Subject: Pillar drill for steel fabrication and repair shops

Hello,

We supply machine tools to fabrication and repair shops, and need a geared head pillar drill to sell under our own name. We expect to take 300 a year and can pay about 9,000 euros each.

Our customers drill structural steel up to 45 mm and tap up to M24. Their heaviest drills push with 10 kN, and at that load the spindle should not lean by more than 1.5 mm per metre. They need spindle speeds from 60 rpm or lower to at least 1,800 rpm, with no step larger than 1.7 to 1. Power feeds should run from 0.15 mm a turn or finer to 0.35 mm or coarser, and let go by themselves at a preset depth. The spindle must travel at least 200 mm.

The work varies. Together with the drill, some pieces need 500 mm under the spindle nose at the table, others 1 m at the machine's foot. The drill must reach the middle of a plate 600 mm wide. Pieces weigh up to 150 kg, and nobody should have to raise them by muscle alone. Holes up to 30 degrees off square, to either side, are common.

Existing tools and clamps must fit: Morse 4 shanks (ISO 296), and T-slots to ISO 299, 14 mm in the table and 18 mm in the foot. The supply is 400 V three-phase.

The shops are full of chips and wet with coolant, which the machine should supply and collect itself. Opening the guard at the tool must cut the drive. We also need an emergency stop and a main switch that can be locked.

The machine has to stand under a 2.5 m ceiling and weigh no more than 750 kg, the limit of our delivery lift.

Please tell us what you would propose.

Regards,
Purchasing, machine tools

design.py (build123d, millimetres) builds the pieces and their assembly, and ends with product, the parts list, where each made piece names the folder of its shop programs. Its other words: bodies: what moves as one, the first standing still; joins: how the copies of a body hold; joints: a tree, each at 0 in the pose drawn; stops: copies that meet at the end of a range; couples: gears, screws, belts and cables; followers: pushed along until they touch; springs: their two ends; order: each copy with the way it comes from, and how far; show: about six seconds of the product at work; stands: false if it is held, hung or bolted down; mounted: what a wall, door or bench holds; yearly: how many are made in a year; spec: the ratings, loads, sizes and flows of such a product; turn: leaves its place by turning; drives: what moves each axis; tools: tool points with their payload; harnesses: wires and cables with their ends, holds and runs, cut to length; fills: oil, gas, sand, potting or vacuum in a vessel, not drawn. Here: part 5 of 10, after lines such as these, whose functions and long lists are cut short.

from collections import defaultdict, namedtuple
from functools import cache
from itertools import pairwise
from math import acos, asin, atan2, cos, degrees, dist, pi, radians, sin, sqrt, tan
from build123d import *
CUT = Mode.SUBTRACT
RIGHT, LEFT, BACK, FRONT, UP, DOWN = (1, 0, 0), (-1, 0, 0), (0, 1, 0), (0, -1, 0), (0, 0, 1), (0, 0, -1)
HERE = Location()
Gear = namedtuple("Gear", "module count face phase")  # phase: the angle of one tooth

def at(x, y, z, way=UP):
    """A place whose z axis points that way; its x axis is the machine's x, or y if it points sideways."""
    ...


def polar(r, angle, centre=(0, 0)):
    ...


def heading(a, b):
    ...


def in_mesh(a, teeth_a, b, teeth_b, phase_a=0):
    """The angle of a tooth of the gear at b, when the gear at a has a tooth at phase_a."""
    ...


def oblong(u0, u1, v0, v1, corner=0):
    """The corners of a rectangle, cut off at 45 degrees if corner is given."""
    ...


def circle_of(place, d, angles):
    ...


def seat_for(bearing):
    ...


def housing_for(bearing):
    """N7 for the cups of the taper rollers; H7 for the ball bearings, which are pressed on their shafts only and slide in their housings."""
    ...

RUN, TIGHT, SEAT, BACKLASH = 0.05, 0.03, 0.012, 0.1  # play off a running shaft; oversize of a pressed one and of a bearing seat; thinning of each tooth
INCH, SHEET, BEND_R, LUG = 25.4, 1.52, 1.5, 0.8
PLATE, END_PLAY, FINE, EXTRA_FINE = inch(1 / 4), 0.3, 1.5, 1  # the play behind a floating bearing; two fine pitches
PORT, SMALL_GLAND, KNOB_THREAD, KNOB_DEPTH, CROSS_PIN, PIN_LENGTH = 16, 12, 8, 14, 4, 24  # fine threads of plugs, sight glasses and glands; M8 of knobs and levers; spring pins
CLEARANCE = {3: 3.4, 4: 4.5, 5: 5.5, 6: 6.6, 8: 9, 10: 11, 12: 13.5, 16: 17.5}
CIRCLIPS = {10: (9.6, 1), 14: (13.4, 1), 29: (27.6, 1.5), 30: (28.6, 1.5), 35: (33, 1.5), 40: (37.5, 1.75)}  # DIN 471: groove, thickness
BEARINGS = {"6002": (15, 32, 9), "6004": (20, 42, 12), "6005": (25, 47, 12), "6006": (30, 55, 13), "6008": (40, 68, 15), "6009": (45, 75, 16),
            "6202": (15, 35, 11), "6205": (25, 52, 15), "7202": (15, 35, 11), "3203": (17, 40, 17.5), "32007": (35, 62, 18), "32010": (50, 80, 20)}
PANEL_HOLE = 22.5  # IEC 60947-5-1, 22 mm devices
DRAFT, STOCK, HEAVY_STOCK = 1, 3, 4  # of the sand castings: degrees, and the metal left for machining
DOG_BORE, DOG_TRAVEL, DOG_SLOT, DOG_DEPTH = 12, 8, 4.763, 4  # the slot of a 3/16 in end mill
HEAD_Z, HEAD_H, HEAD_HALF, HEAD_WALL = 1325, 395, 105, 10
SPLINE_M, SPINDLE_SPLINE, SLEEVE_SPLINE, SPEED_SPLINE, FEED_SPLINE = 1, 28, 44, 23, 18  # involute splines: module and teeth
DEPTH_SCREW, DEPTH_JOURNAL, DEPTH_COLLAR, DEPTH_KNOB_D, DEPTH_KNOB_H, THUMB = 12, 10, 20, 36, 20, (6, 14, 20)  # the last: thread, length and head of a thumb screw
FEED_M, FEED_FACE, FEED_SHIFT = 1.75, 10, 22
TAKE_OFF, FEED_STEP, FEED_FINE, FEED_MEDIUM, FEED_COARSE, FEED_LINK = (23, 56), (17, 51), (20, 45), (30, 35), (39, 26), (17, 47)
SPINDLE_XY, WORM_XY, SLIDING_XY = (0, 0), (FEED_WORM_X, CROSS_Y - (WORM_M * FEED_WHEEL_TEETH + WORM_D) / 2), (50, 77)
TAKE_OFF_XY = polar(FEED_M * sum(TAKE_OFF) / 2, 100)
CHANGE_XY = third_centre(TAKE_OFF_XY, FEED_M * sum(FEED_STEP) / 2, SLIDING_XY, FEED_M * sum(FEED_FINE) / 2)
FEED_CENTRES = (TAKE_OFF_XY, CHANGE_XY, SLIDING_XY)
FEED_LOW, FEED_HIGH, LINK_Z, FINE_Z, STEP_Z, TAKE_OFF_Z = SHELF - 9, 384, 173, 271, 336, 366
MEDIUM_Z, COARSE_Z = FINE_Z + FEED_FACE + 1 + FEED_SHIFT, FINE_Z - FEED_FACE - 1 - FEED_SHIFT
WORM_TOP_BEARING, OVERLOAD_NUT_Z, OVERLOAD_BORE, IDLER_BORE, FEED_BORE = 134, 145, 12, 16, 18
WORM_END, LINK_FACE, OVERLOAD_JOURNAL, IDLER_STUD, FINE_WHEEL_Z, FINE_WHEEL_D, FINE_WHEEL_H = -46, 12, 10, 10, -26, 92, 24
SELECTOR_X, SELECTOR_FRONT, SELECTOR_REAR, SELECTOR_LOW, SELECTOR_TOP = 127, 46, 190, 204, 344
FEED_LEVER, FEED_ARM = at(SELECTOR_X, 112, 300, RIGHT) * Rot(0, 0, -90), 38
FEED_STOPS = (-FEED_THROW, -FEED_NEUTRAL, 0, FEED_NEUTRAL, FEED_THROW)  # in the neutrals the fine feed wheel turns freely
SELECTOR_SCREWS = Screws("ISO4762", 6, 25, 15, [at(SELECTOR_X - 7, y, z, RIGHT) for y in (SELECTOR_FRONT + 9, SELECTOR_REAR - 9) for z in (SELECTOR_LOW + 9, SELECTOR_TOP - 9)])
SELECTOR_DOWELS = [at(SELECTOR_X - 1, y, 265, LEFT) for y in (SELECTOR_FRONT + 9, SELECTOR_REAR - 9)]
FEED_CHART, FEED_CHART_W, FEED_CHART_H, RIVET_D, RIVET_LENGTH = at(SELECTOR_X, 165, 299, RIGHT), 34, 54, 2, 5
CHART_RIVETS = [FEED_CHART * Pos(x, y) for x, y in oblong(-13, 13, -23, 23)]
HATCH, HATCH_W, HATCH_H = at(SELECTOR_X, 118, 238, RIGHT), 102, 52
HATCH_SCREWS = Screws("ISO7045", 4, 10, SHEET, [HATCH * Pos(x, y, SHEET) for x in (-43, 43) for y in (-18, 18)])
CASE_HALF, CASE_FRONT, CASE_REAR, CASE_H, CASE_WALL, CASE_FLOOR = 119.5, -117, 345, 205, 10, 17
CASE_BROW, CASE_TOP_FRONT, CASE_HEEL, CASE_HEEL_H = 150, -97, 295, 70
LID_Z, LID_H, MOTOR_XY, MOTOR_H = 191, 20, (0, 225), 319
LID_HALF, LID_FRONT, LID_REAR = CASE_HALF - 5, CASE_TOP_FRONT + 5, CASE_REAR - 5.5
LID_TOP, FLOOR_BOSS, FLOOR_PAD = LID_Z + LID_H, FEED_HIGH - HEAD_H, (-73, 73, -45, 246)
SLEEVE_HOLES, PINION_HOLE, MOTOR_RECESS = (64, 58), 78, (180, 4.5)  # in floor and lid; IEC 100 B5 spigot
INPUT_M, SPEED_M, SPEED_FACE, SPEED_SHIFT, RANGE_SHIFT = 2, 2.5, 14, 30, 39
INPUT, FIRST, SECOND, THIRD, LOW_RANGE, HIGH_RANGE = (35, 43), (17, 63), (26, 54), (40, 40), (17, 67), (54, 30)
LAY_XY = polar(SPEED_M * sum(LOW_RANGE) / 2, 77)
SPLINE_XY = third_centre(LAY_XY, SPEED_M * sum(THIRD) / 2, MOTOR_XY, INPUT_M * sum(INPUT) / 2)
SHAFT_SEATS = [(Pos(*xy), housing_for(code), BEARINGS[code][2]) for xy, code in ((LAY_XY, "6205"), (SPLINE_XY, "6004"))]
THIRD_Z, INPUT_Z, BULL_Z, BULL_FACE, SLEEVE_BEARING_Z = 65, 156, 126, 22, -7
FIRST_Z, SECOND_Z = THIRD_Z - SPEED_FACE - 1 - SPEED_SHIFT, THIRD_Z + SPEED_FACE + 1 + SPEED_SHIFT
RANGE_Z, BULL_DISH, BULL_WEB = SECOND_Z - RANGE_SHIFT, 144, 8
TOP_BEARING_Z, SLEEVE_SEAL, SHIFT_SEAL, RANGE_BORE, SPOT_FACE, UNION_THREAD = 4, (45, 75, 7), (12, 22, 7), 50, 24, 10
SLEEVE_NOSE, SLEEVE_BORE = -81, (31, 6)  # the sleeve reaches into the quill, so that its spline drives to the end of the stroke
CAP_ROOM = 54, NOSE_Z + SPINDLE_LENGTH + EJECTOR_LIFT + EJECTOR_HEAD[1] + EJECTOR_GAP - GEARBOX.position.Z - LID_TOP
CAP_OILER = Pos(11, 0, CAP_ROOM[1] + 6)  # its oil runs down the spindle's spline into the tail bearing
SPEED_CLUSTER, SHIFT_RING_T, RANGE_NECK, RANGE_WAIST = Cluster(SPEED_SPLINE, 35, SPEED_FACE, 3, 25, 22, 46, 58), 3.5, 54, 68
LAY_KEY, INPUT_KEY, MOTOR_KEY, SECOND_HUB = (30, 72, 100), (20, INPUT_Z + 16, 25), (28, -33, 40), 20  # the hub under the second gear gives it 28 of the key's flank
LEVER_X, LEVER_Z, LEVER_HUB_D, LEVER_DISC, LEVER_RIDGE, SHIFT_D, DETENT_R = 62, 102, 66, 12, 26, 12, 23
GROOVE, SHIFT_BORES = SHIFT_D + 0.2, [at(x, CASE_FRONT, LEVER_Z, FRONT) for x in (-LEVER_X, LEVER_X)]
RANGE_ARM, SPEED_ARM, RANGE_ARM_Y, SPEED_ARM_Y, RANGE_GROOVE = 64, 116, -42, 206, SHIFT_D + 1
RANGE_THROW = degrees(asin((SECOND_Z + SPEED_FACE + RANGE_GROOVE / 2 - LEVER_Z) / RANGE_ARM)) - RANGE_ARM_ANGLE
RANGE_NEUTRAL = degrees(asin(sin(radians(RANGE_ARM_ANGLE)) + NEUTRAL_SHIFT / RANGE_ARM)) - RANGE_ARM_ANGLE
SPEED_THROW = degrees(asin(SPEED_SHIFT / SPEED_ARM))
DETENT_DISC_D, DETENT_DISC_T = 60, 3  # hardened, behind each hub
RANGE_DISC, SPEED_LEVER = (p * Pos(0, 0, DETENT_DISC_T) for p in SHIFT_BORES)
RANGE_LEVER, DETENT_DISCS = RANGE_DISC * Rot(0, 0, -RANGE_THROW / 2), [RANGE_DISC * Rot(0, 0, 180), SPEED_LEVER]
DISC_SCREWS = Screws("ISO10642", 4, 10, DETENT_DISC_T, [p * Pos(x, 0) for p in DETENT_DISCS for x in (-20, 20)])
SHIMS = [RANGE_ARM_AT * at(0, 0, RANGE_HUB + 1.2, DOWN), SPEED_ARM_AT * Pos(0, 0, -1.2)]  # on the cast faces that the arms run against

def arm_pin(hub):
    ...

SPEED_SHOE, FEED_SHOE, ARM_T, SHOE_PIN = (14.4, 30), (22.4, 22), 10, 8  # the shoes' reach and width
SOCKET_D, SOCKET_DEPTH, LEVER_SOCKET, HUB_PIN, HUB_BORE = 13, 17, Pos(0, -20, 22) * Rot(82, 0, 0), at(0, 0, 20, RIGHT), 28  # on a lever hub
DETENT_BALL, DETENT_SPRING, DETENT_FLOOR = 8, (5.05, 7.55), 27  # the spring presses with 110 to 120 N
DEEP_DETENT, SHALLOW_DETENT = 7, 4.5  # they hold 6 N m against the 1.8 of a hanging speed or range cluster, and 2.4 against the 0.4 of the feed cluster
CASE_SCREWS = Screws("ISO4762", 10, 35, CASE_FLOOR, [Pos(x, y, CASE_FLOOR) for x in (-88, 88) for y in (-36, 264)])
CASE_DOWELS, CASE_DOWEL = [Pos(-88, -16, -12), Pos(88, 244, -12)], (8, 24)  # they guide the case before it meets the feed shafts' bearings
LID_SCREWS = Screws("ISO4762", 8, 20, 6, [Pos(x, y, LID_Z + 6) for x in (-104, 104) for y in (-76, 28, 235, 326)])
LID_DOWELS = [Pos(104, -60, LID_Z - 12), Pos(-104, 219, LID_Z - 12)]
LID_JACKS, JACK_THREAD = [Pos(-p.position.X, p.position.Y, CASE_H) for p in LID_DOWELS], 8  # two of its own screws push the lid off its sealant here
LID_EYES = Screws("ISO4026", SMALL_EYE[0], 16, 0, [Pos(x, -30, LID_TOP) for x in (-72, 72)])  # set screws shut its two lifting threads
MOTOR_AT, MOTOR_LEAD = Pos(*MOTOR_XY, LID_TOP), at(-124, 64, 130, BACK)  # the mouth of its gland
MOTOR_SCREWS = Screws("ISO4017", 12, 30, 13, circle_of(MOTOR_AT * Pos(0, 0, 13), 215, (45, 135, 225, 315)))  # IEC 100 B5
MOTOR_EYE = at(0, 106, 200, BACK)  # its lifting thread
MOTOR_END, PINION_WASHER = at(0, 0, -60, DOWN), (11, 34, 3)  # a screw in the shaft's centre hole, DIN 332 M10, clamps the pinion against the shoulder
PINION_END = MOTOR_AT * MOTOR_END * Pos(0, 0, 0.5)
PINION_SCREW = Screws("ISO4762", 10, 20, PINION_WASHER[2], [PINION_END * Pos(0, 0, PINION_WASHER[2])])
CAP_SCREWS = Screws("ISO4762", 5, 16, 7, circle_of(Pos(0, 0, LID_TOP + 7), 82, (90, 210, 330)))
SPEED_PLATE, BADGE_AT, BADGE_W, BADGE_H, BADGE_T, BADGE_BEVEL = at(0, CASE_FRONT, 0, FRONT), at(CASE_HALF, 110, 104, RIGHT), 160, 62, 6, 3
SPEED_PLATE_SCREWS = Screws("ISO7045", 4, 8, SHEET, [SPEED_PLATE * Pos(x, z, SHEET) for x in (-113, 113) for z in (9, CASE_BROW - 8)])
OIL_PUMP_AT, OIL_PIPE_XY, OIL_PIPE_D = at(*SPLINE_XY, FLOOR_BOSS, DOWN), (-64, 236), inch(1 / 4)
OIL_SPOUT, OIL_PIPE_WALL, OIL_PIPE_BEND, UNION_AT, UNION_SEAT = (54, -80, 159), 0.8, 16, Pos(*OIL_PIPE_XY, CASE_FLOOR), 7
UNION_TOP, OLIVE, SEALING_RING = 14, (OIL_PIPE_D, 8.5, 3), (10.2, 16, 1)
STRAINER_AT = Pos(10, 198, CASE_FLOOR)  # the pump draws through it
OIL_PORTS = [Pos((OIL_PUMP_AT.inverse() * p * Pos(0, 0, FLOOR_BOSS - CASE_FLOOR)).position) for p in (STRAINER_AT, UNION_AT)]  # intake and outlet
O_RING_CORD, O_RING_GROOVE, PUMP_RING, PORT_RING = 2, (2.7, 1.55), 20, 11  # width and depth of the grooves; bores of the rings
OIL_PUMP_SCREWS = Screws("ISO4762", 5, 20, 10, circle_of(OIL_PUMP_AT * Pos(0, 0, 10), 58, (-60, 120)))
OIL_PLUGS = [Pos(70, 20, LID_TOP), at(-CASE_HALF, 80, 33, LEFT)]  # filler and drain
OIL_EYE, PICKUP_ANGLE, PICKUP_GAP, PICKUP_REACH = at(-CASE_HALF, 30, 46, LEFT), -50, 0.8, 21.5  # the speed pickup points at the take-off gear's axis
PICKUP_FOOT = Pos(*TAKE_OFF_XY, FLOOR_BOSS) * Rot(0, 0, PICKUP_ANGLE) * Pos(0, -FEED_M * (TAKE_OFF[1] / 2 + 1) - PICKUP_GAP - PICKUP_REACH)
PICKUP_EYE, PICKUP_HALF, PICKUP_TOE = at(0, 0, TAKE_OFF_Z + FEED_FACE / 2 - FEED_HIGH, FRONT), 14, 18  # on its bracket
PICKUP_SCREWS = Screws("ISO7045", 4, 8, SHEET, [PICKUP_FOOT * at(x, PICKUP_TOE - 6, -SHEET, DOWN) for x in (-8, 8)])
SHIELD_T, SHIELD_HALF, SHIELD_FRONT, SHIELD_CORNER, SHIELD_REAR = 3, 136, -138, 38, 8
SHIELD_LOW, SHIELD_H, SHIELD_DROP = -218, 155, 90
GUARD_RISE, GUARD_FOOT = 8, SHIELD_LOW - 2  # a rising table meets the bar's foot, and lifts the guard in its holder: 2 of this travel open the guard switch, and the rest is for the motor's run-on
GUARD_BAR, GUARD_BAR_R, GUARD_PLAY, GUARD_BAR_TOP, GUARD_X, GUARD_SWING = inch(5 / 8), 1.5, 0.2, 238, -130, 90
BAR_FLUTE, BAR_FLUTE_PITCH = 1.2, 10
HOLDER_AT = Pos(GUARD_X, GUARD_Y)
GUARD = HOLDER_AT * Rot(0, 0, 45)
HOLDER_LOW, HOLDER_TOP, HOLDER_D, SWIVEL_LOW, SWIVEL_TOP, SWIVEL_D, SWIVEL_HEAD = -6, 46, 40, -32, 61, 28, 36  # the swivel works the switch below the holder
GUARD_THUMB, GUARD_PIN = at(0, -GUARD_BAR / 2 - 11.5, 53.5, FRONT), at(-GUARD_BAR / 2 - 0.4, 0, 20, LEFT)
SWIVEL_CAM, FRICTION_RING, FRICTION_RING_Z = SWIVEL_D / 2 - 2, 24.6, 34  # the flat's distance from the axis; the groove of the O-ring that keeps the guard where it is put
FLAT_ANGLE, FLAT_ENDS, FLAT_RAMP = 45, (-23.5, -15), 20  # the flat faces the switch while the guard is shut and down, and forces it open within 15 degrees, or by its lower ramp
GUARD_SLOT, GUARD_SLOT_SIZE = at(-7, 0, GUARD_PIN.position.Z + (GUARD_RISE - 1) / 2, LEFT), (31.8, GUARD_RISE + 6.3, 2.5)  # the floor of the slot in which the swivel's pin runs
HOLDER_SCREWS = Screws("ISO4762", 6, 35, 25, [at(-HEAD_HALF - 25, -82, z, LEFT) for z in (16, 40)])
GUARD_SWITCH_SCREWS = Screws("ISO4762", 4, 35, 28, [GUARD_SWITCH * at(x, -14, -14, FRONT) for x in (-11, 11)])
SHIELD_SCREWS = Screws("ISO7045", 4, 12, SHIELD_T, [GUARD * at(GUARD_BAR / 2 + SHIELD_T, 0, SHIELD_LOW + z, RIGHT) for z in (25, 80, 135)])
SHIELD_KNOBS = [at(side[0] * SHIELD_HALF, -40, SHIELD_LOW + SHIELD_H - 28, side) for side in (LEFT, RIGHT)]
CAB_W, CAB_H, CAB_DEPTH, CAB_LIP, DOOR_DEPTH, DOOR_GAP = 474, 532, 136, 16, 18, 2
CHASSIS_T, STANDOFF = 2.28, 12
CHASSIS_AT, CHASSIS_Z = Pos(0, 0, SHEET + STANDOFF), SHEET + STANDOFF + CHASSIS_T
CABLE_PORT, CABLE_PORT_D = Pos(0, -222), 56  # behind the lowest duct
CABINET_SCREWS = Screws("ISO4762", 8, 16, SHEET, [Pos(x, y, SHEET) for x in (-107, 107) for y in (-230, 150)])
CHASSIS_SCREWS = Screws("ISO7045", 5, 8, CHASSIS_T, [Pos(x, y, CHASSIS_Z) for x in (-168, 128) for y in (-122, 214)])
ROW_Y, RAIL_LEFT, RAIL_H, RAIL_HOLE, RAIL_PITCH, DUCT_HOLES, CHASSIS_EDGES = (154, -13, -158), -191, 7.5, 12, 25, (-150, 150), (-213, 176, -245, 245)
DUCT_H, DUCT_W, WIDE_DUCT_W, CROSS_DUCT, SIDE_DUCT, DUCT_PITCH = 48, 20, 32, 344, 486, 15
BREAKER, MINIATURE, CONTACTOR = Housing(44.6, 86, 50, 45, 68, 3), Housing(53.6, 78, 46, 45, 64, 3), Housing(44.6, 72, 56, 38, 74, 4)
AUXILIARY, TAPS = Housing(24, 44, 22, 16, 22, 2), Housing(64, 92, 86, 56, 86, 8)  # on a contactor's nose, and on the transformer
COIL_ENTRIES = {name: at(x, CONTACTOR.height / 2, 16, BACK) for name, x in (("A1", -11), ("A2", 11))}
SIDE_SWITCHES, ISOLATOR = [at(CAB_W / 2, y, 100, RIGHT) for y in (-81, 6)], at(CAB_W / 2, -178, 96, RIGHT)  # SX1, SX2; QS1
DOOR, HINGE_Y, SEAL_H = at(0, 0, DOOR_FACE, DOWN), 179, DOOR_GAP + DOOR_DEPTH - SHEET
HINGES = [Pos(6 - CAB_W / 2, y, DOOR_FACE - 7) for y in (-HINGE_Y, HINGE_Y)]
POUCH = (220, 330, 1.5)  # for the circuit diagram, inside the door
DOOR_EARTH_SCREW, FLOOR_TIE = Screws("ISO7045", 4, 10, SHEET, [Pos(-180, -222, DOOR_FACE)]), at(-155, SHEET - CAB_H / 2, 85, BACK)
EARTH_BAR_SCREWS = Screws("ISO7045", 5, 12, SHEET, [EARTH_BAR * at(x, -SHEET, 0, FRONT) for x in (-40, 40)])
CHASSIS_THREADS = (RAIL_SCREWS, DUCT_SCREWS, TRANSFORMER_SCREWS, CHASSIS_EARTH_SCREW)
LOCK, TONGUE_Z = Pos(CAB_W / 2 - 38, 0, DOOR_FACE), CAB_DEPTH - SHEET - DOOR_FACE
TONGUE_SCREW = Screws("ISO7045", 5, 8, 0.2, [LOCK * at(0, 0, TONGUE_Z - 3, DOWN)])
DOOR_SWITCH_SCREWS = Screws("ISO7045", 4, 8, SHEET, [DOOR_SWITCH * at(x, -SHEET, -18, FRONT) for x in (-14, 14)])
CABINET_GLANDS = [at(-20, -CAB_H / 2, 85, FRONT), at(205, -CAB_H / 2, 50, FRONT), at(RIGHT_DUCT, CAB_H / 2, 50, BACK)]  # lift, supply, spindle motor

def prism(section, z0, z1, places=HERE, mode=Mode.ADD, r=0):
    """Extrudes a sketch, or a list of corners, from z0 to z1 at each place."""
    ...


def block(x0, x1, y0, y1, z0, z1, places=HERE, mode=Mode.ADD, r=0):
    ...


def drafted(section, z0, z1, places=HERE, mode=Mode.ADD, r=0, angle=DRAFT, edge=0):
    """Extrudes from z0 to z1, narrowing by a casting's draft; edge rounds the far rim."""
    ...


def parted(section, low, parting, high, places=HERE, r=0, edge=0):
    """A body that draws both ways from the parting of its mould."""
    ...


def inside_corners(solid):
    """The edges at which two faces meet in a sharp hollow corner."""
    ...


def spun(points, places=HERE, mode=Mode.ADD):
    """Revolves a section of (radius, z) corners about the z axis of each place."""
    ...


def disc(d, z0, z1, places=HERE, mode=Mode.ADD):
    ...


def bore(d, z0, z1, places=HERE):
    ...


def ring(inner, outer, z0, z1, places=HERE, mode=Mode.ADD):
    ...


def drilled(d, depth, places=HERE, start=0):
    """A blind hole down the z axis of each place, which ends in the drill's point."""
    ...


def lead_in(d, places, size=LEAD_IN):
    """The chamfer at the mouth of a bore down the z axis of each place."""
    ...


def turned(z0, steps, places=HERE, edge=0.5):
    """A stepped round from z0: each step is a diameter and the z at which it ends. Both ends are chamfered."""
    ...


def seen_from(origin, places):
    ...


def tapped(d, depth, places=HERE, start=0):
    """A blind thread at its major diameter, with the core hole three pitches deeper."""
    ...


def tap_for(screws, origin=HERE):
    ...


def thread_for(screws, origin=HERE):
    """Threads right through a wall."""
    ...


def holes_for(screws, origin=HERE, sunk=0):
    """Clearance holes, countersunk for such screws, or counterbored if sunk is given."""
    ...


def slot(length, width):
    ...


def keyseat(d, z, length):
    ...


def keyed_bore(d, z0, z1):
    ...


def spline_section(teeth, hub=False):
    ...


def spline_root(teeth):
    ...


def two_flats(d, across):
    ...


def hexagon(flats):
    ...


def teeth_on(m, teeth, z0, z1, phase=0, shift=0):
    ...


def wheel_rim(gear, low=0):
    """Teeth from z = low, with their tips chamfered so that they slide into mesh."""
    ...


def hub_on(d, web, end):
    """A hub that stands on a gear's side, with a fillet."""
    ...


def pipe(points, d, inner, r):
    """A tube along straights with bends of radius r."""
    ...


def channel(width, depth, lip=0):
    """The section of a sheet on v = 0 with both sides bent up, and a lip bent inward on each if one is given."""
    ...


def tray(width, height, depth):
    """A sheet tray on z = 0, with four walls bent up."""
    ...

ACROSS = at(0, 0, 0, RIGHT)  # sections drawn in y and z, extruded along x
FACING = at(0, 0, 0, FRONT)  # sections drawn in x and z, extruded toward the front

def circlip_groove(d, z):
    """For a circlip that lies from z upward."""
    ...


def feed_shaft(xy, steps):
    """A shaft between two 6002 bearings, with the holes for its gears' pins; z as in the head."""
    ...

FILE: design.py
def make_take_off_shaft():
    with BuildPart() as part:
        feed_shaft(TAKE_OFF_XY, [(19, TAKE_OFF_Z - 12), (FEED_BORE - TIGHT, FEED_HIGH)])
        teeth_on(FEED_M, FEED_STEP[0], STEP_Z - 1, STEP_Z + FEED_FACE + 1)
    return part.part


def make_change_shaft():
    with BuildPart() as part:
        feed_shaft(CHANGE_XY, [(FEED_BORE - TIGHT, COARSE_Z + FEED_FACE), (22, MEDIUM_Z), (FEED_BORE - TIGHT, TAKE_OFF_Z - 4), (14, TAKE_OFF_Z + 13), (FEED_BORE - TIGHT, FEED_HIGH)])
        teeth_on(FEED_M, FEED_FINE[0], FINE_Z, FINE_Z + FEED_FACE)
    return part.part


def make_feed_spline_shaft():
    with BuildPart() as part:
        feed_shaft(SLIDING_XY, [(19, LINK_Z + 40), (spline_root(FEED_SPLINE) - 0.2, FEED_HIGH)])
        prism(spline_section(FEED_SPLINE), COARSE_Z - 4, STEP_Z - 2)
        teeth_on(FEED_M, FEED_LINK[0], LINK_Z, LINK_Z + LINK_FACE)
    return part.part


def gear_pin(hub):
    return at(0, 0, FEED_FACE / 2 + hub * 11, RIGHT)


def make_pinned_gear(gear, hub):
    """A feed gear with its hub above (1) or below (-1)"""
    with BuildPart() as part:
        wheel_rim(gear)
        hub_on(30, gear.face * (hub > 0), gear.face / 2 + hub * 17)
        bore(FEED_BORE, -12, gear.face + 12)
        bore(CROSS_PIN, -16, 16, gear_pin(hub))
    return part.part


def cluster_key(cluster):
    return cluster.seat, 2 * cluster.face + 2.5, cluster.key


def cluster_stack(cluster):
    """The height of its three gears and its shift ring, up to the circlip."""
    return 2 * (cluster.face + 1) + cluster.groove + GROOVE / 2 + SHIFT_RING_T


def make_cluster_hub(gear, cluster):
    """The lowest gear of a sliding cluster; the others are keyed and pressed on its hub"""
    groove, clip = CIRCLIPS[cluster.seat]
    length = cluster_stack(cluster) + clip + 1.5 * (cluster.seat - groove)  # the collar of DIN 471
    with BuildPart() as part:
        wheel_rim(gear)
        turned(1, [(cluster.seat + TIGHT, length)])
        keyseat(*cluster_key(cluster))
        circlip_groove(cluster.seat, cluster_stack(cluster))
        prism(spline_section(cluster.spline, hub=True), 0, length, mode=CUT)
    return part.part


def make_cluster_gear(gear, cluster, grooved=False):
    with BuildPart() as part:
        wheel_rim(gear)
        if grooved:
            disc(cluster.seat + 10, -1, 0)
            turned(gear.face - 1, [(cluster.rim, cluster.groove - GROOVE / 2), (cluster.floor, cluster.groove + GROOVE / 2)])
        keyed_bore(cluster.seat, -1, cluster_stack(cluster))
    return part.part


def make_shift_ring(cluster):
    with BuildPart() as part:
        turned(0, [(cluster.rim, SHIFT_RING_T)])
        bore(cluster.seat, 0, SHIFT_RING_T)
    return part.part


def selector_pattern():
    with BuildPart() as part:
        drafted(oblong(SELECTOR_FRONT, SELECTOR_REAR, SELECTOR_LOW, SELECTOR_TOP), HEAD_HALF - STOCK, SELECTOR_X + STOCK, ACROSS, r=3)
        drafted(oblong(-37, 37, -17, 17), STOCK, HEAD_HALF - SELECTOR_X - STOCK, HATCH, CUT, r=8, angle=2 * DRAFT)
    return part.part


def make_selector_plate():
    with BuildPart() as part:
        add(selector_pattern())
        block(HEAD_HALF, SELECTOR_X, SELECTOR_FRONT, SELECTOR_REAR, SELECTOR_LOW, SELECTOR_TOP, mode=Mode.INTERSECT)
        bore(SHIFT_D, -30, 0, FEED_LEVER)
        drilled(SHALLOW_DETENT, 3, detents(FEED_LEVER, FEED_STOPS))
        drilled(RIVET_D, RIVET_LENGTH + 1, CHART_RIVETS)
        bore(6, -1, 30, SELECTOR_DOWELS)
        holes_for(SELECTOR_SCREWS, sunk=7)
        tap_for(HATCH_SCREWS)
    return part.part


def make_feed_chart():
    with BuildPart() as part:
        block(-FEED_CHART_W / 2, FEED_CHART_W / 2, -FEED_CHART_H / 2, FEED_CHART_H / 2, 0, SHEET / 2, r=2)
        bore(RIVET_D + 0.2, 0, SHEET, seen_from(FEED_CHART, CHART_RIVETS))
    return part.part


def make_hatch():
    with BuildPart() as part:
        block(-HATCH_W / 2, HATCH_W / 2, -HATCH_H / 2, HATCH_H / 2, 0, SHEET, r=5)
        holes_for(HATCH_SCREWS, HATCH)
    return part.part


# ================================================================ gearbox
def detents(lever, angles):
    return circle_of(lever, 2 * DETENT_R, [90 + a for a in angles])


def case_pattern():
    """Moulded on its side, and parted through the spindle."""
    spare, (x0, x1, y0, y1) = STOCK + 2, FLOOR_PAD
    with BuildPart() as part:
        parted([(CASE_FRONT - spare, -spare), (CASE_HEEL - 3, -spare), (CASE_REAR + 1, CASE_HEEL_H + 1, 8), (CASE_REAR + 1, CASE_H + spare),
                (CASE_TOP_FRONT, CASE_H + spare), (CASE_FRONT - spare, CASE_BROW - 9)],
               -CASE_HALF, 0, CASE_HALF, ACROSS, r=5, edge=2.5)
        prism(oblong(-CASE_HALF - 5, CASE_HALF + 5, -20, 2 * CASE_H, 31), -2 * CASE_REAR, -2 * CASE_FRONT, FACING, Mode.INTERSECT)
        parted(oblong(y0 - spare, y1 + spare, FLOOR_BOSS - spare, 5), x0 - STOCK, 0, x1 + STOCK, ACROSS, r=3)
    return part.part


def case_core():
    inner, front, rear, floor = CASE_HALF - CASE_WALL, CASE_FRONT + CASE_WALL, CASE_REAR - CASE_WALL, CASE_FLOOR + 1
    with BuildPart() as part:
        prism([(front, floor), (CASE_HEEL, floor), (rear, CASE_HEEL_H + 3), (rear, CASE_H + 20), (-88, CASE_H + 20), (-88, LID_Z - 5), (front, CASE_BROW - 6)], -inner, inner, ACROSS, r=8)
        fillet(part.edges().filter_by(Plane.YZ), 6)
        for x, y, _ in (p.position for p in (*LID_SCREWS.places, *LID_DOWELS, *LID_JACKS)):
            block(-22, 22, -13, 13, LID_Z - 30, CASE_H + 20, Pos(1.1 * x, y), CUT, r=10)
        bore(30, CASE_FRONT - SHIMS[0].position.Y, 0, SHIFT_BORES)
        spun([(0, 0), (42, 0), (26, -CASE_WALL - 6, 4), (0, -CASE_WALL - 6)], SHIFT_BORES, CUT)  # keeps the screws of the detent discs out of the oil
        block(-80, 14, -14, 14, -14, 0, SHIMS[1], CUT, r=10)
    return part.part


def make_gear_case():
    with BuildPart() as part:
        add(case_pattern())
        add(case_core(), mode=CUT)
        with BuildPart(mode=Mode.INTERSECT):
            block(-CASE_HALF, CASE_HALF, CASE_FRONT, 2 * CASE_REAR, 0, CASE_H)
            block(*FLOOR_PAD, FLOOR_BOSS, 0)
        block(-LID_HALF - 0.2, LID_HALF + 0.2, LID_FRONT - 0.2, LID_REAR + 0.2, LID_Z, CASE_H, mode=CUT, r=10)
        bore(SLEEVE_HOLES[0], FLOOR_BOSS, CASE_FLOOR)
        bore(housing_for("6009"), SLEEVE_BEARING_Z, CASE_FLOOR + 1)
        for place, seat, width in SHAFT_SEATS:
            bore(seat, CASE_FLOOR - width, CASE_FLOOR + 1, place)
            bore(round(seat) - 10, CASE_FLOOR - width - 0.5, CASE_FLOOR, place)
        bore(housing_for("6002"), FLOOR_BOSS, FLOOR_BOSS + BEARINGS["6002"][2] + END_PLAY, [Pos(*xy) for xy in FEED_CENTRES])
        lead_in(housing_for("6002"), [at(*xy, FLOOR_BOSS, DOWN) for xy in FEED_CENTRES])
        bore(16, FLOOR_BOSS, CASE_FLOOR, Pos(*SPLINE_XY))
        bore(UNION_THREAD, FLOOR_BOSS - CASE_FLOOR, 1, [STRAINER_AT, UNION_AT])
        bore(SHIFT_D, -RANGE_BORE, 0, SHIFT_BORES[0])
        bore(SHIFT_D, CASE_FRONT - SPEED_ARM_Y, 0, SHIFT_BORES[1])
        bore(SHIFT_SEAL[1], -SHIFT_SEAL[2], 0, SHIFT_BORES)
        bore(PORT, -CASE_WALL - 4, 0, [OIL_PLUGS[1], OIL_EYE])
        drilled(CASE_DOWEL[0], 13, [p * at(0, 0, 12, DOWN) for p in CASE_DOWELS])
        drilled(6, 15, [p * Pos(0, 0, 12) for p in LID_DOWELS])
        holes_for(CASE_SCREWS)
        bore(SPOT_FACE, 0, 2, [*CASE_SCREWS.places, STRAINER_AT, UNION_AT])
        for screws in (LID_SCREWS, SPEED_PLATE_SCREWS, DISC_SCREWS, OIL_PUMP_SCREWS, PICKUP_SCREWS):
            tap_for(screws)
    return part.part


def make_pickup_bracket():
    low = PICKUP_EYE.position.Z - 9
    with BuildPart() as part:
        prism([(PICKUP_TOE, 0), (0, 0, SHEET + BEND_R), (0, low), (SHEET, low), (SHEET, -SHEET, BEND_R), (PICKUP_TOE, -SHEET)], -PICKUP_HALF, PICKUP_HALF, ACROSS)
        bore(8.2, -SHEET, 0, PICKUP_EYE)
        holes_for(PICKUP_SCREWS, PICKUP_FOOT)
    return part.part


def make_gear_lid():
    """Bedded in liquid sealant."""
    origin = Pos(0, 0, LID_Z)
    with BuildPart() as part:
        block(-LID_HALF, LID_HALF, LID_FRONT, LID_REAR, 0, CASE_H - LID_Z, r=10)
        block(-94, 94, -54, LID_REAR - 8, 0, LID_H, r=16)
        bore(SLEEVE_HOLES[1], 0, LID_H)
        bore(housing_for("6008"), TOP_BEARING_Z, LID_H)
        for place, seat, width in SHAFT_SEATS:
            bore(seat, 0, width + END_PLAY, place)
            lead_in(seat, place * at(0, 0, 0, DOWN))
        bore(PINION_HOLE, 0, LID_H, Pos(*MOTOR_XY))
        bore(MOTOR_RECESS[0], LID_H - MOTOR_RECESS[1], LID_H, Pos(*MOTOR_XY))
        bore(PORT, -LID_H, 0, seen_from(origin, OIL_PLUGS[0]))
        bore(6, 0, 40, seen_from(origin, LID_DOWELS))
        bore(JACK_THREAD, LID_Z - CASE_H, 0, seen_from(origin, LID_JACKS))
        holes_for(LID_SCREWS, origin, sunk=20)
        thread_for(LID_EYES, origin)
        thread_for(MOTOR_SCREWS, origin)
        tap_for(CAP_SCREWS, origin)
    return part.part


def make_spindle_cap():
    """Holds the top bearing, and is the anvil of the ejector rod"""
    room, top = CAP_ROOM
    with BuildPart() as part:
        turned(-1, [(BEARINGS["6008"][1] - 2 * RUN, 0), (96, CAP_SCREWS.grip), (66, CAP_OILER.position.Z)])
        bore(room, -1, top)
        bore(6, -6, 0, CAP_OILER)
        holes_for(CAP_SCREWS, Pos(0, 0, LID_TOP))
    return part.part


def make_speed_plate():
    with BuildPart() as part:
        block(1 - CASE_HALF, CASE_HALF - 1, 4, CASE_BROW - 1, 0, SHEET, r=3)
        bore(DETENT_DISC_D + 1, 0, SHEET, seen_from(SPEED_PLATE, SHIFT_BORES))
        holes_for(SPEED_PLATE_SCREWS, SPEED_PLATE)
    return part.part


def disc_detents():
    """The three speeds at the top; at the bottom, the two ranges and their neutral."""
    return detents(HERE, (-SPEED_THROW, 0, SPEED_THROW)) + detents(DETENT_DISCS[0].inverse() * RANGE_LEVER, (0, RANGE_NEUTRAL, RANGE_THROW))


def make_detent_disc():
    with BuildPart() as part:
        ring(SHIFT_D + 1, DETENT_DISC_D, -DETENT_DISC_T, 0)
        bore(DEEP_DETENT, -DETENT_DISC_T, 0, disc_detents())
        holes_for(DISC_SCREWS, SPEED_LEVER)
    return part.part


def make_badge():
    with BuildPart() as part:
        block(-BADGE_W / 2, BADGE_W / 2, -BADGE_H / 2, BADGE_H / 2, 0, BADGE_T, r=9)
        chamfer(part.edges().group_by(Axis.Z)[-1], BADGE_BEVEL)
    return part.part

def make_drive_sleeve():
    low = TAKE_OFF_Z - HEAD_H
    with BuildPart() as part:
        turned(SLEEVE_NOSE, [(35.5, SLEEVE_BEARING_Z + 1), (seat_for("6009"), CASE_FLOOR + 2), (spline_root(SLEEVE_SPLINE) - 0.2, LID_Z + TOP_BEARING_Z), (seat_for("6008"), LID_TOP + 4)])
        prism(spline_section(SLEEVE_SPLINE), RANGE_Z - 4, LID_Z + TOP_BEARING_Z)
        teeth_on(FEED_M, TAKE_OFF[0], low, low + FEED_FACE - 2)
        circlip_groove(40, LID_TOP - 1)
        prism(spline_section(SPINDLE_SPLINE, hub=True), SLEEVE_NOSE, SLEEVE_BORE[1], mode=CUT)
        bore(*SLEEVE_BORE, LID_TOP + 4)
    return part.part


def make_bull_gear():
    """In one piece with the pinion of the high range, and the groove for the shoe between them"""
    low = RANGE_Z - BULL_Z
    with BuildPart() as part:
        turned(low + 1, [(RANGE_NECK, low + SPEED_FACE + RANGE_GROOVE), (RANGE_WAIST, 1)])
        for (mate, count), face, z in ((HIGH_RANGE, SPEED_FACE, low), (LOW_RANGE, BULL_FACE, 0)):
            wheel_rim(Gear(SPEED_M, count, face, in_mesh(LAY_XY, mate, SPINDLE_XY, count)), z)
        spun([(0, BULL_WEB), (BULL_DISH / 2, BULL_WEB, 4), (BULL_DISH / 2, BULL_FACE), (0, BULL_FACE)], mode=CUT)  # dished, as the lever lifts it
        prism(spline_section(SLEEVE_SPLINE, hub=True), low, BULL_FACE, mode=CUT)
    return part.part


def make_lay_shaft():
    with BuildPart() as part:
        turned(CASE_FLOOR - 14.5, [(seat_for("6205"), FIRST_Z + 0.2), (LAY_KEY[0] - TIGHT, SECOND_Z + SPEED_FACE), (31, LID_Z), (seat_for("6205"), LID_Z + 14.5)])
        teeth_on(SPEED_M, LOW_RANGE[0], SECOND_Z + SPEED_FACE, BULL_Z + BULL_FACE)
        keyseat(*LAY_KEY)
    return part.part


def make_speed_spline_shaft():
    with BuildPart() as part:
        turned(CASE_FLOOR - 11.5, [(seat_for("6004"), LID_Z + 11.5)])
        prism(spline_section(SPEED_SPLINE), CASE_FLOOR, INPUT_Z)
        keyseat(*INPUT_KEY)
        block(-DOG_SLOT / 2, DOG_SLOT / 2, -11, 11, 0, CASE_FLOOR - 11.5 + DOG_DEPTH, mode=CUT)  # drives the oil pump
    return part.part


def make_keyed_gear(gear, d, length):
    with BuildPart() as part:
        wheel_rim(gear)
        if length > gear.face:
            hub_on(d + 12, gear.face, length)
        keyed_bore(d, 0, length)
    return part.part


def make_motor_pinion():
    low, high = PINION_END.position.Z - INPUT_Z, LID_TOP - INPUT_Z
    with BuildPart() as part:
        teeth_on(INPUT_M, INPUT[0], -1, 21, in_mesh(SPLINE_XY, INPUT[1], MOTOR_XY, INPUT[0]))
        hub_on(42, 21, high)
        hub_on(42, -1, low)
        keyed_bore(MOTOR_KEY[0], low, high)
    return part.part


def make_lever_hub():
    with BuildPart() as part:
        turned(0.2, [(LEVER_HUB_D, LEVER_DISC)], edge=1.2)
        spun([(0, LEVER_DISC), (31, LEVER_DISC), (28, 33, 3), (0, 33)])
        block(LEVER_RIDGE / 2, 40, -40, 40, LEVER_DISC, 40, [HERE, Rot(0, 0, 180)], CUT)
        bore(SHIFT_D, 0, HUB_BORE)
        bore(CROSS_PIN, -14, 14, HUB_PIN)
        bore(DETENT_BALL + 0.1, 0, DETENT_FLOOR, Pos(0, DETENT_R))
        bore(SOCKET_D, 0, 20, LEVER_SOCKET)
        bore(KNOB_THREAD, -SOCKET_DEPTH, 0, LEVER_SOCKET)
    return part.part


def make_shift_shaft(lever, pin_place, beyond):
    pin = lever.inverse() * pin_place
    with BuildPart() as part:
        disc(SHIFT_D - TIGHT, pin.position.Z - beyond, HUB_BORE - 1)
        bore(CROSS_PIN, -8, 8, [pin, HUB_PIN])
    return part.part


def make_shift_arm(reach, hub):
    side = degrees(acos(3 / reach))
    with BuildPart() as part:
        prism([polar(12, side), polar(12, -side), polar(9, -side, (reach, 0)), polar(9, side, (reach, 0))], 0, ARM_T)
        disc(18, 0, ARM_T, Pos(reach, 0))
        disc(24, 0, hub)
        bore(SHIFT_D, 0, hub)
        bore(SHOE_PIN, 0, ARM_T, Pos(reach, 0))
        bore(CROSS_PIN, -14, 14, arm_pin(hub))
    return part.part


def make_shift_shoe(length, width):
    """A flat slipper that swivels in its arm, so that the cluster lies on its whole face"""
    with BuildPart() as part:
        prism(two_flats(width, SHIFT_D), -length, 0, Rot(0, 0, 90))
        turned(-1, [(SHOE_PIN - RUN, ARM_T)])
    return part.part


def make_oil_pump():
    width, depth = O_RING_GROOVE
    with BuildPart() as part:
        turned(0, [(46, 30)], edge=1)
        prism(slot(72, 14), 0, 10, Rot(0, 0, 30))
        for port in (p.position for p in OIL_PORTS):
            prism(slot(port.length + 20, 20), 0, 14, Pos(port / 2) * Rot(0, 0, heading((0, 0), tuple(port)) + 90))
        bore(8.1, 0, 20)
        bore(30.2, 7.9, 16.1)
        bore(6, 0, 8, OIL_PORTS)
        for d, places in ((PUMP_RING, HERE), (PORT_RING, OIL_PORTS)):
            ring(d + 2 * (O_RING_CORD - width), d + 2 * O_RING_CORD, 0, depth, places, CUT)
        holes_for(OIL_PUMP_SCREWS, OIL_PUMP_AT)
    return part.part


def make_oil_pump_shaft():
    with BuildPart() as part:
        turned(-15, [(8, 19)])
        prism(two_flats(8, DOG_SLOT - 0.1), -20.3, -14)
        disc(30, 8, 16)
    return part.part


def make_oil_strainer():
    with BuildPart() as part:
        turned(-8, [(UNION_THREAD, 0), (16, 16)])
        prism(hexagon(13), 16, 21)
        bore(6.5, -8, 2)
        bore(14, 2, 14)
        block(-9, 9, -0.15, 0.15, 3, 13, [Rot(0, 0, a) for a in range(0, 180, 10)], CUT)
    return part.part


def make_pipe_union():
    with BuildPart() as part:
        turned(-8, [(10, UNION_TOP)])
        prism(hexagon(12), 0, 5)
        bore(4.5, -8, UNION_SEAT)
        bore(OIL_PIPE_D + RUN, UNION_SEAT, UNION_TOP)
    return part.part


def make_union_nut():
    shoulder = UNION_TOP + OLIVE[2]
    with BuildPart() as part:
        prism(hexagon(13), UNION_SEAT, shoulder + 2)
        bore(10, UNION_SEAT, shoulder)
        bore(OIL_PIPE_D + 0.2, shoulder, shoulder + 2)
    return part.part


def make_oil_pipe():
    with BuildPart() as part:
        pipe([(0, 0, 0), (0, 0, OIL_SPOUT[2]), OIL_SPOUT], OIL_PIPE_D, OIL_PIPE_D - 2 * OIL_PIPE_WALL, OIL_PIPE_BEND)
    return part.part


def make_motor():
    """IEC 100 B5, its flange trimmed to the gearbox."""
    with BuildPart() as part:
        disc(250, 0, 13)
        block(-113, 113, -113, 113, 0, 13, mode=Mode.INTERSECT)
        spun([(0, -4), (90 - RUN / 2, -4), (90 - RUN / 2, 13), (86, 26), (86, 222), (108, 222), (108, 266), (104, 271), (104, 304, 12), (88, MOTOR_H, 8), (0, MOTOR_H)])
        for start, angles in ((24, (-30, -20, -10, 0, 10, 20, 30)), (62, (40, 50))):
            prism([(84, start), (103, start + 10), (103, 222), (84, 222)], -2, 2, [Rot(0, 0, a + quarter) * FACING for a in angles for quarter in range(0, 360, 90)])
        for d in range(50, 170, 24):  # fan grille
            ring(d, d + 12, MOTOR_H - 3, MOTOR_H, mode=CUT)
        block(-84, 84, -3, 3, MOTOR_H - 4, MOTOR_H, [Rot(0, 0, a) for a in (0, 60, 120)])
        disc(8, 106, 111, [Rot(0, 0, a) * at(0, 0, 234, RIGHT) for a in range(-30, 330, 90)])
        prism(oblong(-46, 46, 86, 174), -144, -80, ACROSS, r=6)  # terminal box and its lid
        prism(oblong(-50, 50, 80, 180), -152, -144, ACROSS, r=8)
        prism(oblong(-136, -108, 100, 160), 46, 46.6, FACING, r=2)  # rating plate
        disc(26, -18, 0, MOTOR_LEAD)
        disc(24, -22, 0, MOTOR_EYE)
        tapped(8, 13, MOTOR_EYE)
        bore(30.2, -4, 60)
        bore(60, -4, 2)
        bore(14.5, -13, 0, seen_from(MOTOR_AT, MOTOR_SCREWS.places))
    return part.part


def make_motor_shaft():
    with BuildPart() as part:
        turned(MOTOR_END.position.Z, [(MOTOR_KEY[0], 0), (30, 59)])
        tapped(PINION_SCREW.d, 22, MOTOR_END)
        keyseat(*MOTOR_KEY)
    return part.part


# ================================================================ chuck guard
def guard_window():
    with BuildSketch() as window:
        RectangleRounded(*GUARD_SLOT_SIZE)
    return window.sketch


def make_guard_holder():
    wall = -HEAD_HALF - GUARD_X
    with BuildPart() as part:
        disc(HOLDER_D, HOLDER_LOW, HOLDER_TOP)
        block(-15, wall, 10, 50, HOLDER_LOW, HOLDER_TOP, r=2)
        fillet(inside_corners(part.part), 6.5)
        prism([(-15, 21), (wall, 21), (wall, 50, 2), (-15, 50, 2)], HOLDER_TOP, SWIVEL_TOP - 4)
        bore(SWIVEL_D, HOLDER_LOW, HOLDER_TOP)
        prism(guard_window(), 0, 20, GUARD_SLOT, CUT)
        holes_for(HOLDER_SCREWS, HOLDER_AT, sunk=20)
        tap_for(GUARD_SWITCH_SCREWS, HOLDER_AT)
    return part.part


def make_guard_swivel():
    half, (low, high) = (GUARD_BAR + GUARD_PLAY) / 2, FLAT_ENDS
    flat = [polar(12, FLAT_RAMP - 90, (SWIVEL_CAM, low)), (SWIVEL_CAM, low, 4), (SWIVEL_CAM, high, 4), polar(12, 90 - FLAT_RAMP, (SWIVEL_CAM, high))]
    with BuildPart() as part:
        turned(SWIVEL_LOW, [(SWIVEL_D - 2 * RUN, HOLDER_TOP), (SWIVEL_HEAD, SWIVEL_TOP)], edge=1)
        prism(flat, -SWIVEL_D / 2, SWIVEL_D / 2, Rot(0, 0, FLAT_ANGLE) * FACING, CUT)
        ring(FRICTION_RING, SWIVEL_D, FRICTION_RING_Z - 1.5, FRICTION_RING_Z + 1.5, mode=CUT)
        block(-half, half, -half, half, SWIVEL_LOW, SWIVEL_TOP, mode=CUT, r=GUARD_BAR_R)
        bore(THUMB[0], -12, 0, GUARD_THUMB)
        bore(5, -1, 12, GUARD_PIN)
    return part.part


def guard_bar_section():
    """An extruded square with two fine flutes in each face."""
    with BuildSketch() as section:
        RectangleRounded(GUARD_BAR, GUARD_BAR, GUARD_BAR_R)
        with PolarLocations(GUARD_BAR / 2, 4), GridLocations(1, BAR_FLUTE_PITCH, 1, 2):
            Circle(BAR_FLUTE / 2, mode=CUT)
    return section.sketch


def make_guard_bar():
    with BuildPart() as part:
        prism(guard_bar_section(), GUARD_FOOT, GUARD_BAR_TOP)
        bore(4, -SHIELD_T - GUARD_BAR, 0, seen_from(GUARD, SHIELD_SCREWS.places))
        tapped(THUMB[0], 12, Pos(0, 0, GUARD_BAR_TOP))
    return part.part


def make_guard_bar_cap():
    with BuildPart() as part:
        turned(-10, [(6, 0), (22, 4)], edge=1)  # its hexagon has sheared off, so that the bar stays in its swivel
    return part.part


def shield_section(inset, bevel=SHIELD_CORNER):
    def side(depth, r):
        x, y, corner = SHIELD_HALF - depth, SHIELD_FRONT + depth, bevel - depth * (2 - sqrt(2))
        return [(x, SHIELD_REAR), (x, y + corner, r), (x - corner, y, r), (corner - x, y, r), (-x, y + corner, r), (-x, SHIELD_REAR)]

    return side(inset, 11 - inset) + side(inset + SHIELD_T, 11 - inset - SHIELD_T)[::-1]


def make_outer_shield():
    origin = Pos(0, 0, SHIELD_LOW)
    with BuildPart() as part:
        prism(shield_section(0), 0, SHIELD_H)
        prism(slot(SHIELD_DROP + 5.2, 5.2), -SHIELD_T, 0, seen_from(origin * Pos(0, 0, SHIELD_DROP / 2), SHIELD_KNOBS), CUT)
        holes_for(SHIELD_SCREWS, origin)
    return part.part


def make_inner_shield():
    with BuildPart() as part:
        prism(shield_section(SHIELD_T + RUN, SHIELD_CORNER + 5), 16, SHIELD_H + 4)  # its corners clear the screw heads
        bore(7, -10, 0, seen_from(Pos(0, 0, SHIELD_LOW), SHIELD_KNOBS))
    return part.part


def make_shield_nut():
    with BuildPart() as part:
        turned(-3, [(12, 0), (7 + 2 * TIGHT, SHIELD_T - 0.3)], edge=0.3)
        bore(5, -3, SHIELD_T)
    return part.part


# ================================================================ cabinet
def make_cabinet():
    with BuildPart() as part:
        prism(channel(CAB_W, CAB_DEPTH, CAB_LIP), -CAB_H / 2, CAB_H / 2, FACING)
        bore(CABLE_PORT_D + 4, 0, SHEET, CABLE_PORT)
        bore(PANEL_HOLE, -SHEET, 0, [*SIDE_SWITCHES, ISOLATOR])
        holes_for(CABINET_SCREWS)
    return part.part


def make_cabinet_end(top):
    """The roof or the floor, welded into the cabinet's sides."""
    t, bend, half, end = SHEET, SHEET + BEND_R, CAB_W / 2 - CAB_LIP, Rot(0, 0, 180 * top) * at(0, -CAB_H / 2, 0, FRONT)
    with BuildPart() as part:
        block(t - CAB_W / 2, CAB_W / 2 - t, t, CAB_DEPTH - t, -t, 0, end, r=BEND_R)
        block(-half - t, half + t, CAB_DEPTH - bend - t, CAB_DEPTH, -t, 0, end, CUT)
        prism([(0, t), (t, t), (t, CAB_DEPTH - t, BEND_R), (CAB_LIP, CAB_DEPTH - t), (CAB_LIP, CAB_DEPTH), (0, CAB_DEPTH, bend)], -half, half, end * Rot(0, 90, 0))
        bore(20.5, -t, 0, CABINET_GLANDS[2:] if top else CABINET_GLANDS[:2])
        if not top:
            holes_for(DOOR_SWITCH_SCREWS)
            holes_for(EARTH_BAR_SCREWS)
    return part.part


def make_cabinet_door():
    with BuildPart() as part:
        tray(CAB_W, CAB_H, DOOR_DEPTH)
        bore(PANEL_HOLE, -SHEET, 0, seen_from(DOOR, LOCK))
        holes_for(DOOR_EARTH_SCREW, DOOR)
    return part.part


def make_door_seal():
    x, y = CAB_W / 2 - 7, CAB_H / 2 - 7
    with BuildPart() as part:
        block(-x, x, -y, y, 0, SEAL_H)
        block(8 - x, x - 8, 8 - y, y - 8, 0, SEAL_H, mode=CUT)
        block(-x, 0, -HINGE_Y - 28, HINGE_Y + 28, 0, SEAL_H, mode=CUT)
    return part.part


def make_hinge_seal():
    with BuildPart() as part:
        block(0, 8, 28 - HINGE_Y, HINGE_Y - 28, 0, SEAL_H)
    return part.part


def make_drawing_pouch():
    width, height, thick = POUCH
    with BuildPart() as part:
        block(-width / 2, width / 2, -height / 2, height / 2, 0, 0.4, r=3)
        block(8 - width / 2, width / 2 - 8, 40 - height / 2, height / 2 - 4, 0, thick)
        block(-width / 2, width / 2, 9 - height / 2, 11 - height / 2, 0, thick)
    return part.part


def make_hinge_bracket():
    lip = CAB_DEPTH - SHEET - HINGES[0].position.Z
    with BuildPart() as part:
        prism([(0, 2), (16.5, 2), (16.5, lip - 3), (1, lip - 3), (1, lip), (13.5, lip), (13.5, -2.4), (0, -2.4)], -10, 10, FACING)
        disc(8, -10, 10, FACING)
        bore(4.1, -10, 10, FACING)
    return part.part


def make_hinge_leaf():
    with BuildPart() as part:
        turned(-27, [(8, -10.05), (4, 6)], FACING)
        block(-2, 3, 11, 26, 0, 7 - SHEET)
    return part.part


def make_lock_barrel():
    with BuildPart() as part:
        turned(-20, [(22, 0), (28, 5)], edge=1)
        bore(14.1, -20, 5)
    return part.part


def make_lock_knob():
    with BuildPart() as part:
        disc(14, TONGUE_Z, 5.1)
        block(-3, 3, -10, 10, 5.1, 18, r=2)
        block(-4, 4, -4, 4, TONGUE_Z - 2.8, TONGUE_Z)
        tap_for(TONGUE_SCREW, LOCK)
    return part.part


def make_lock_tongue():
    with BuildPart() as part:
        block(-9, 31, -9, 9, TONGUE_Z - 3, TONGUE_Z, r=4)
        block(-4, 4, -4, 4, TONGUE_Z - 3, TONGUE_Z, mode=CUT)
    return part.part


def make_mounting_plate():
    with BuildPart() as part:
        block(*CHASSIS_EDGES, 0, CHASSIS_T, r=3)
        block(-27, 27, -40, 11, 0, CHASSIS_T, CABLE_PORT, CUT, r=5)
        holes_for(CHASSIS_SCREWS, CHASSIS_AT)
        for screws in CHASSIS_THREADS:
            thread_for(screws, CHASSIS_AT)
    return part.part


def make_rail(length):
    half = [(13.5, 0), (13.5, RAIL_H - 1), (17.5, RAIL_H - 1), (17.5, RAIL_H), (12.5, RAIL_H), (12.5, 1)]  # EN 60715, 35 x 7.5
    with BuildPart() as part:
        prism(half + [(-u, v) for u, v in half[::-1]], 0, length, ACROSS)
        bore(CLEARANCE[4], 0, 1, [Pos(x, 0) for x in (RAIL_HOLE, length - RAIL_HOLE)])
        prism(slot(15, 5.2), 0, 1, [Pos(x, 0) * Rot(0, 0, 90) for x in range(RAIL_HOLE + RAIL_PITCH, length - RAIL_PITCH, RAIL_PITCH)], CUT)
    return part.part


def duct_slots(length):
    count = int(length / 2 // DUCT_PITCH)
    return [DUCT_PITCH * k for k in range(1 - count, count)]


def make_duct(length, width, gaps=(), port=None):
    """gaps: where fingers are broken out for a loom."""
    with BuildPart() as part:
        block(-length / 2, length / 2, -width / 2, width / 2, 0, DUCT_H)
        block(-length / 2, length / 2, 1.2 - width / 2, width / 2 - 1.2, 1.5, DUCT_H, mode=CUT)
        block(-4, 4, -width, width, 8, DUCT_H - 4, [Pos(x, 0) for x in duct_slots(length)], CUT)
        for x in gaps:
            block(-9, 9, -width, width, 6, DUCT_H - 4, Pos(x, 0), CUT)
        if port:
            block(-26, 26, 1.2 - width / 2, width / 2 - 1.2, 0, 1.5, Pos(port, 0), CUT)
        bore(CLEARANCE[4], 0, 1.5, [Pos(x, 0) for x in DUCT_HOLES])
    return part.part


def make_duct_lid(length, width):
    with BuildPart() as part:
        block(-length / 2, length / 2, -width / 2 - 0.8, width / 2 + 0.8, DUCT_H - 3, DUCT_H + 1.2)
        block(-length / 2, length / 2, -width / 2, width / 2, 0, DUCT_H, mode=CUT)
    return part.part


def wire_entries(size):
    """By their numbers, from the left: odd ones above, even ones below."""
    return {str(2 * k + n): at(size.width * ((k + 0.5) / size.poles - 0.5), side[1] * size.height / 2, size.shoulder - 12, side)
            for k in range(size.poles) for n, side in ((1, BACK), (2, FRONT))}


def clamp_holes(size):
    entries, room = wire_entries(size).values(), size.width / size.poles - 1.6
    bore(min(7, room), size.shoulder - 3, size.shoulder, [Pos(p.position.X, p.position.Y * (1 + size.nose / size.height) / 2) for p in entries])
    bore(min(5, room), -4, 0, entries)


def rail_device(size):
    width, height, shoulder, nose, depth, poles = size
    half = [(17.5, 0), (17.5, -1), (17, -1), (17.6, -3), (20, -3), (20, 0), (height / 2, 0), (height / 2, shoulder), (nose / 2, shoulder), (nose / 2, depth)]
    prism(half + [(-u, v) for u, v in half[::-1]], -width / 2, width / 2, ACROSS)
    if poles:
        clamp_holes(size)


def make_motor_breaker():
    with BuildPart() as part:
        rail_device(BREAKER)
        block(-5, 5, 2, 19, BREAKER.depth, BREAKER.depth + 5, [Pos(x, 0) for x in (-2, 13)])
        disc(13, BREAKER.depth, BREAKER.depth + 1.5, Pos(-15, 10))
    return part.part


def make_lift_breaker():
    pole = MINIATURE.width / MINIATURE.poles
    with BuildPart() as part:
        rail_device(MINIATURE)
        block(-4.5, 4.5, -10, 2, MINIATURE.depth, MINIATURE.depth + 6, [Pos(k * pole, 0) for k in (-1, 0, 1)])  # three toggles under one bar
        block(-24, 24, -1, 6, MINIATURE.depth + 4, MINIATURE.depth + 10)
        block(-0.2, 0.2, -MINIATURE.height, MINIATURE.height, MINIATURE.depth - 1, MINIATURE.depth, [Pos(k * pole / 2, 0) for k in (-1, 1)], CUT)
    return part.part


def make_contactor():
    with BuildPart() as part:
        rail_device(CONTACTOR)
        block(-5, 5, -6, 6, CONTACTOR.depth - 3, CONTACTOR.depth, mode=CUT)
        block(-4, 4, -4, 4, CONTACTOR.depth - 0.6, CONTACTOR.depth, [Pos(x, 0) for x in (-15, 15)], CUT)  # seats for marker tags
        bore(5, -4, 0, COIL_ENTRIES.values())
    return part.part


def make_auxiliary_block():
    with BuildPart() as part:
        block(-AUXILIARY.width / 2, AUXILIARY.width / 2, -AUXILIARY.height / 2, AUXILIARY.height / 2, 0, AUXILIARY.depth, r=1)
        block(-5, 5, -6, 6, -3, 0)
        clamp_holes(AUXILIARY)
    return part.part


def make_rail_device(size):
    with BuildPart() as part:
        rail_device(size)
    return part.part
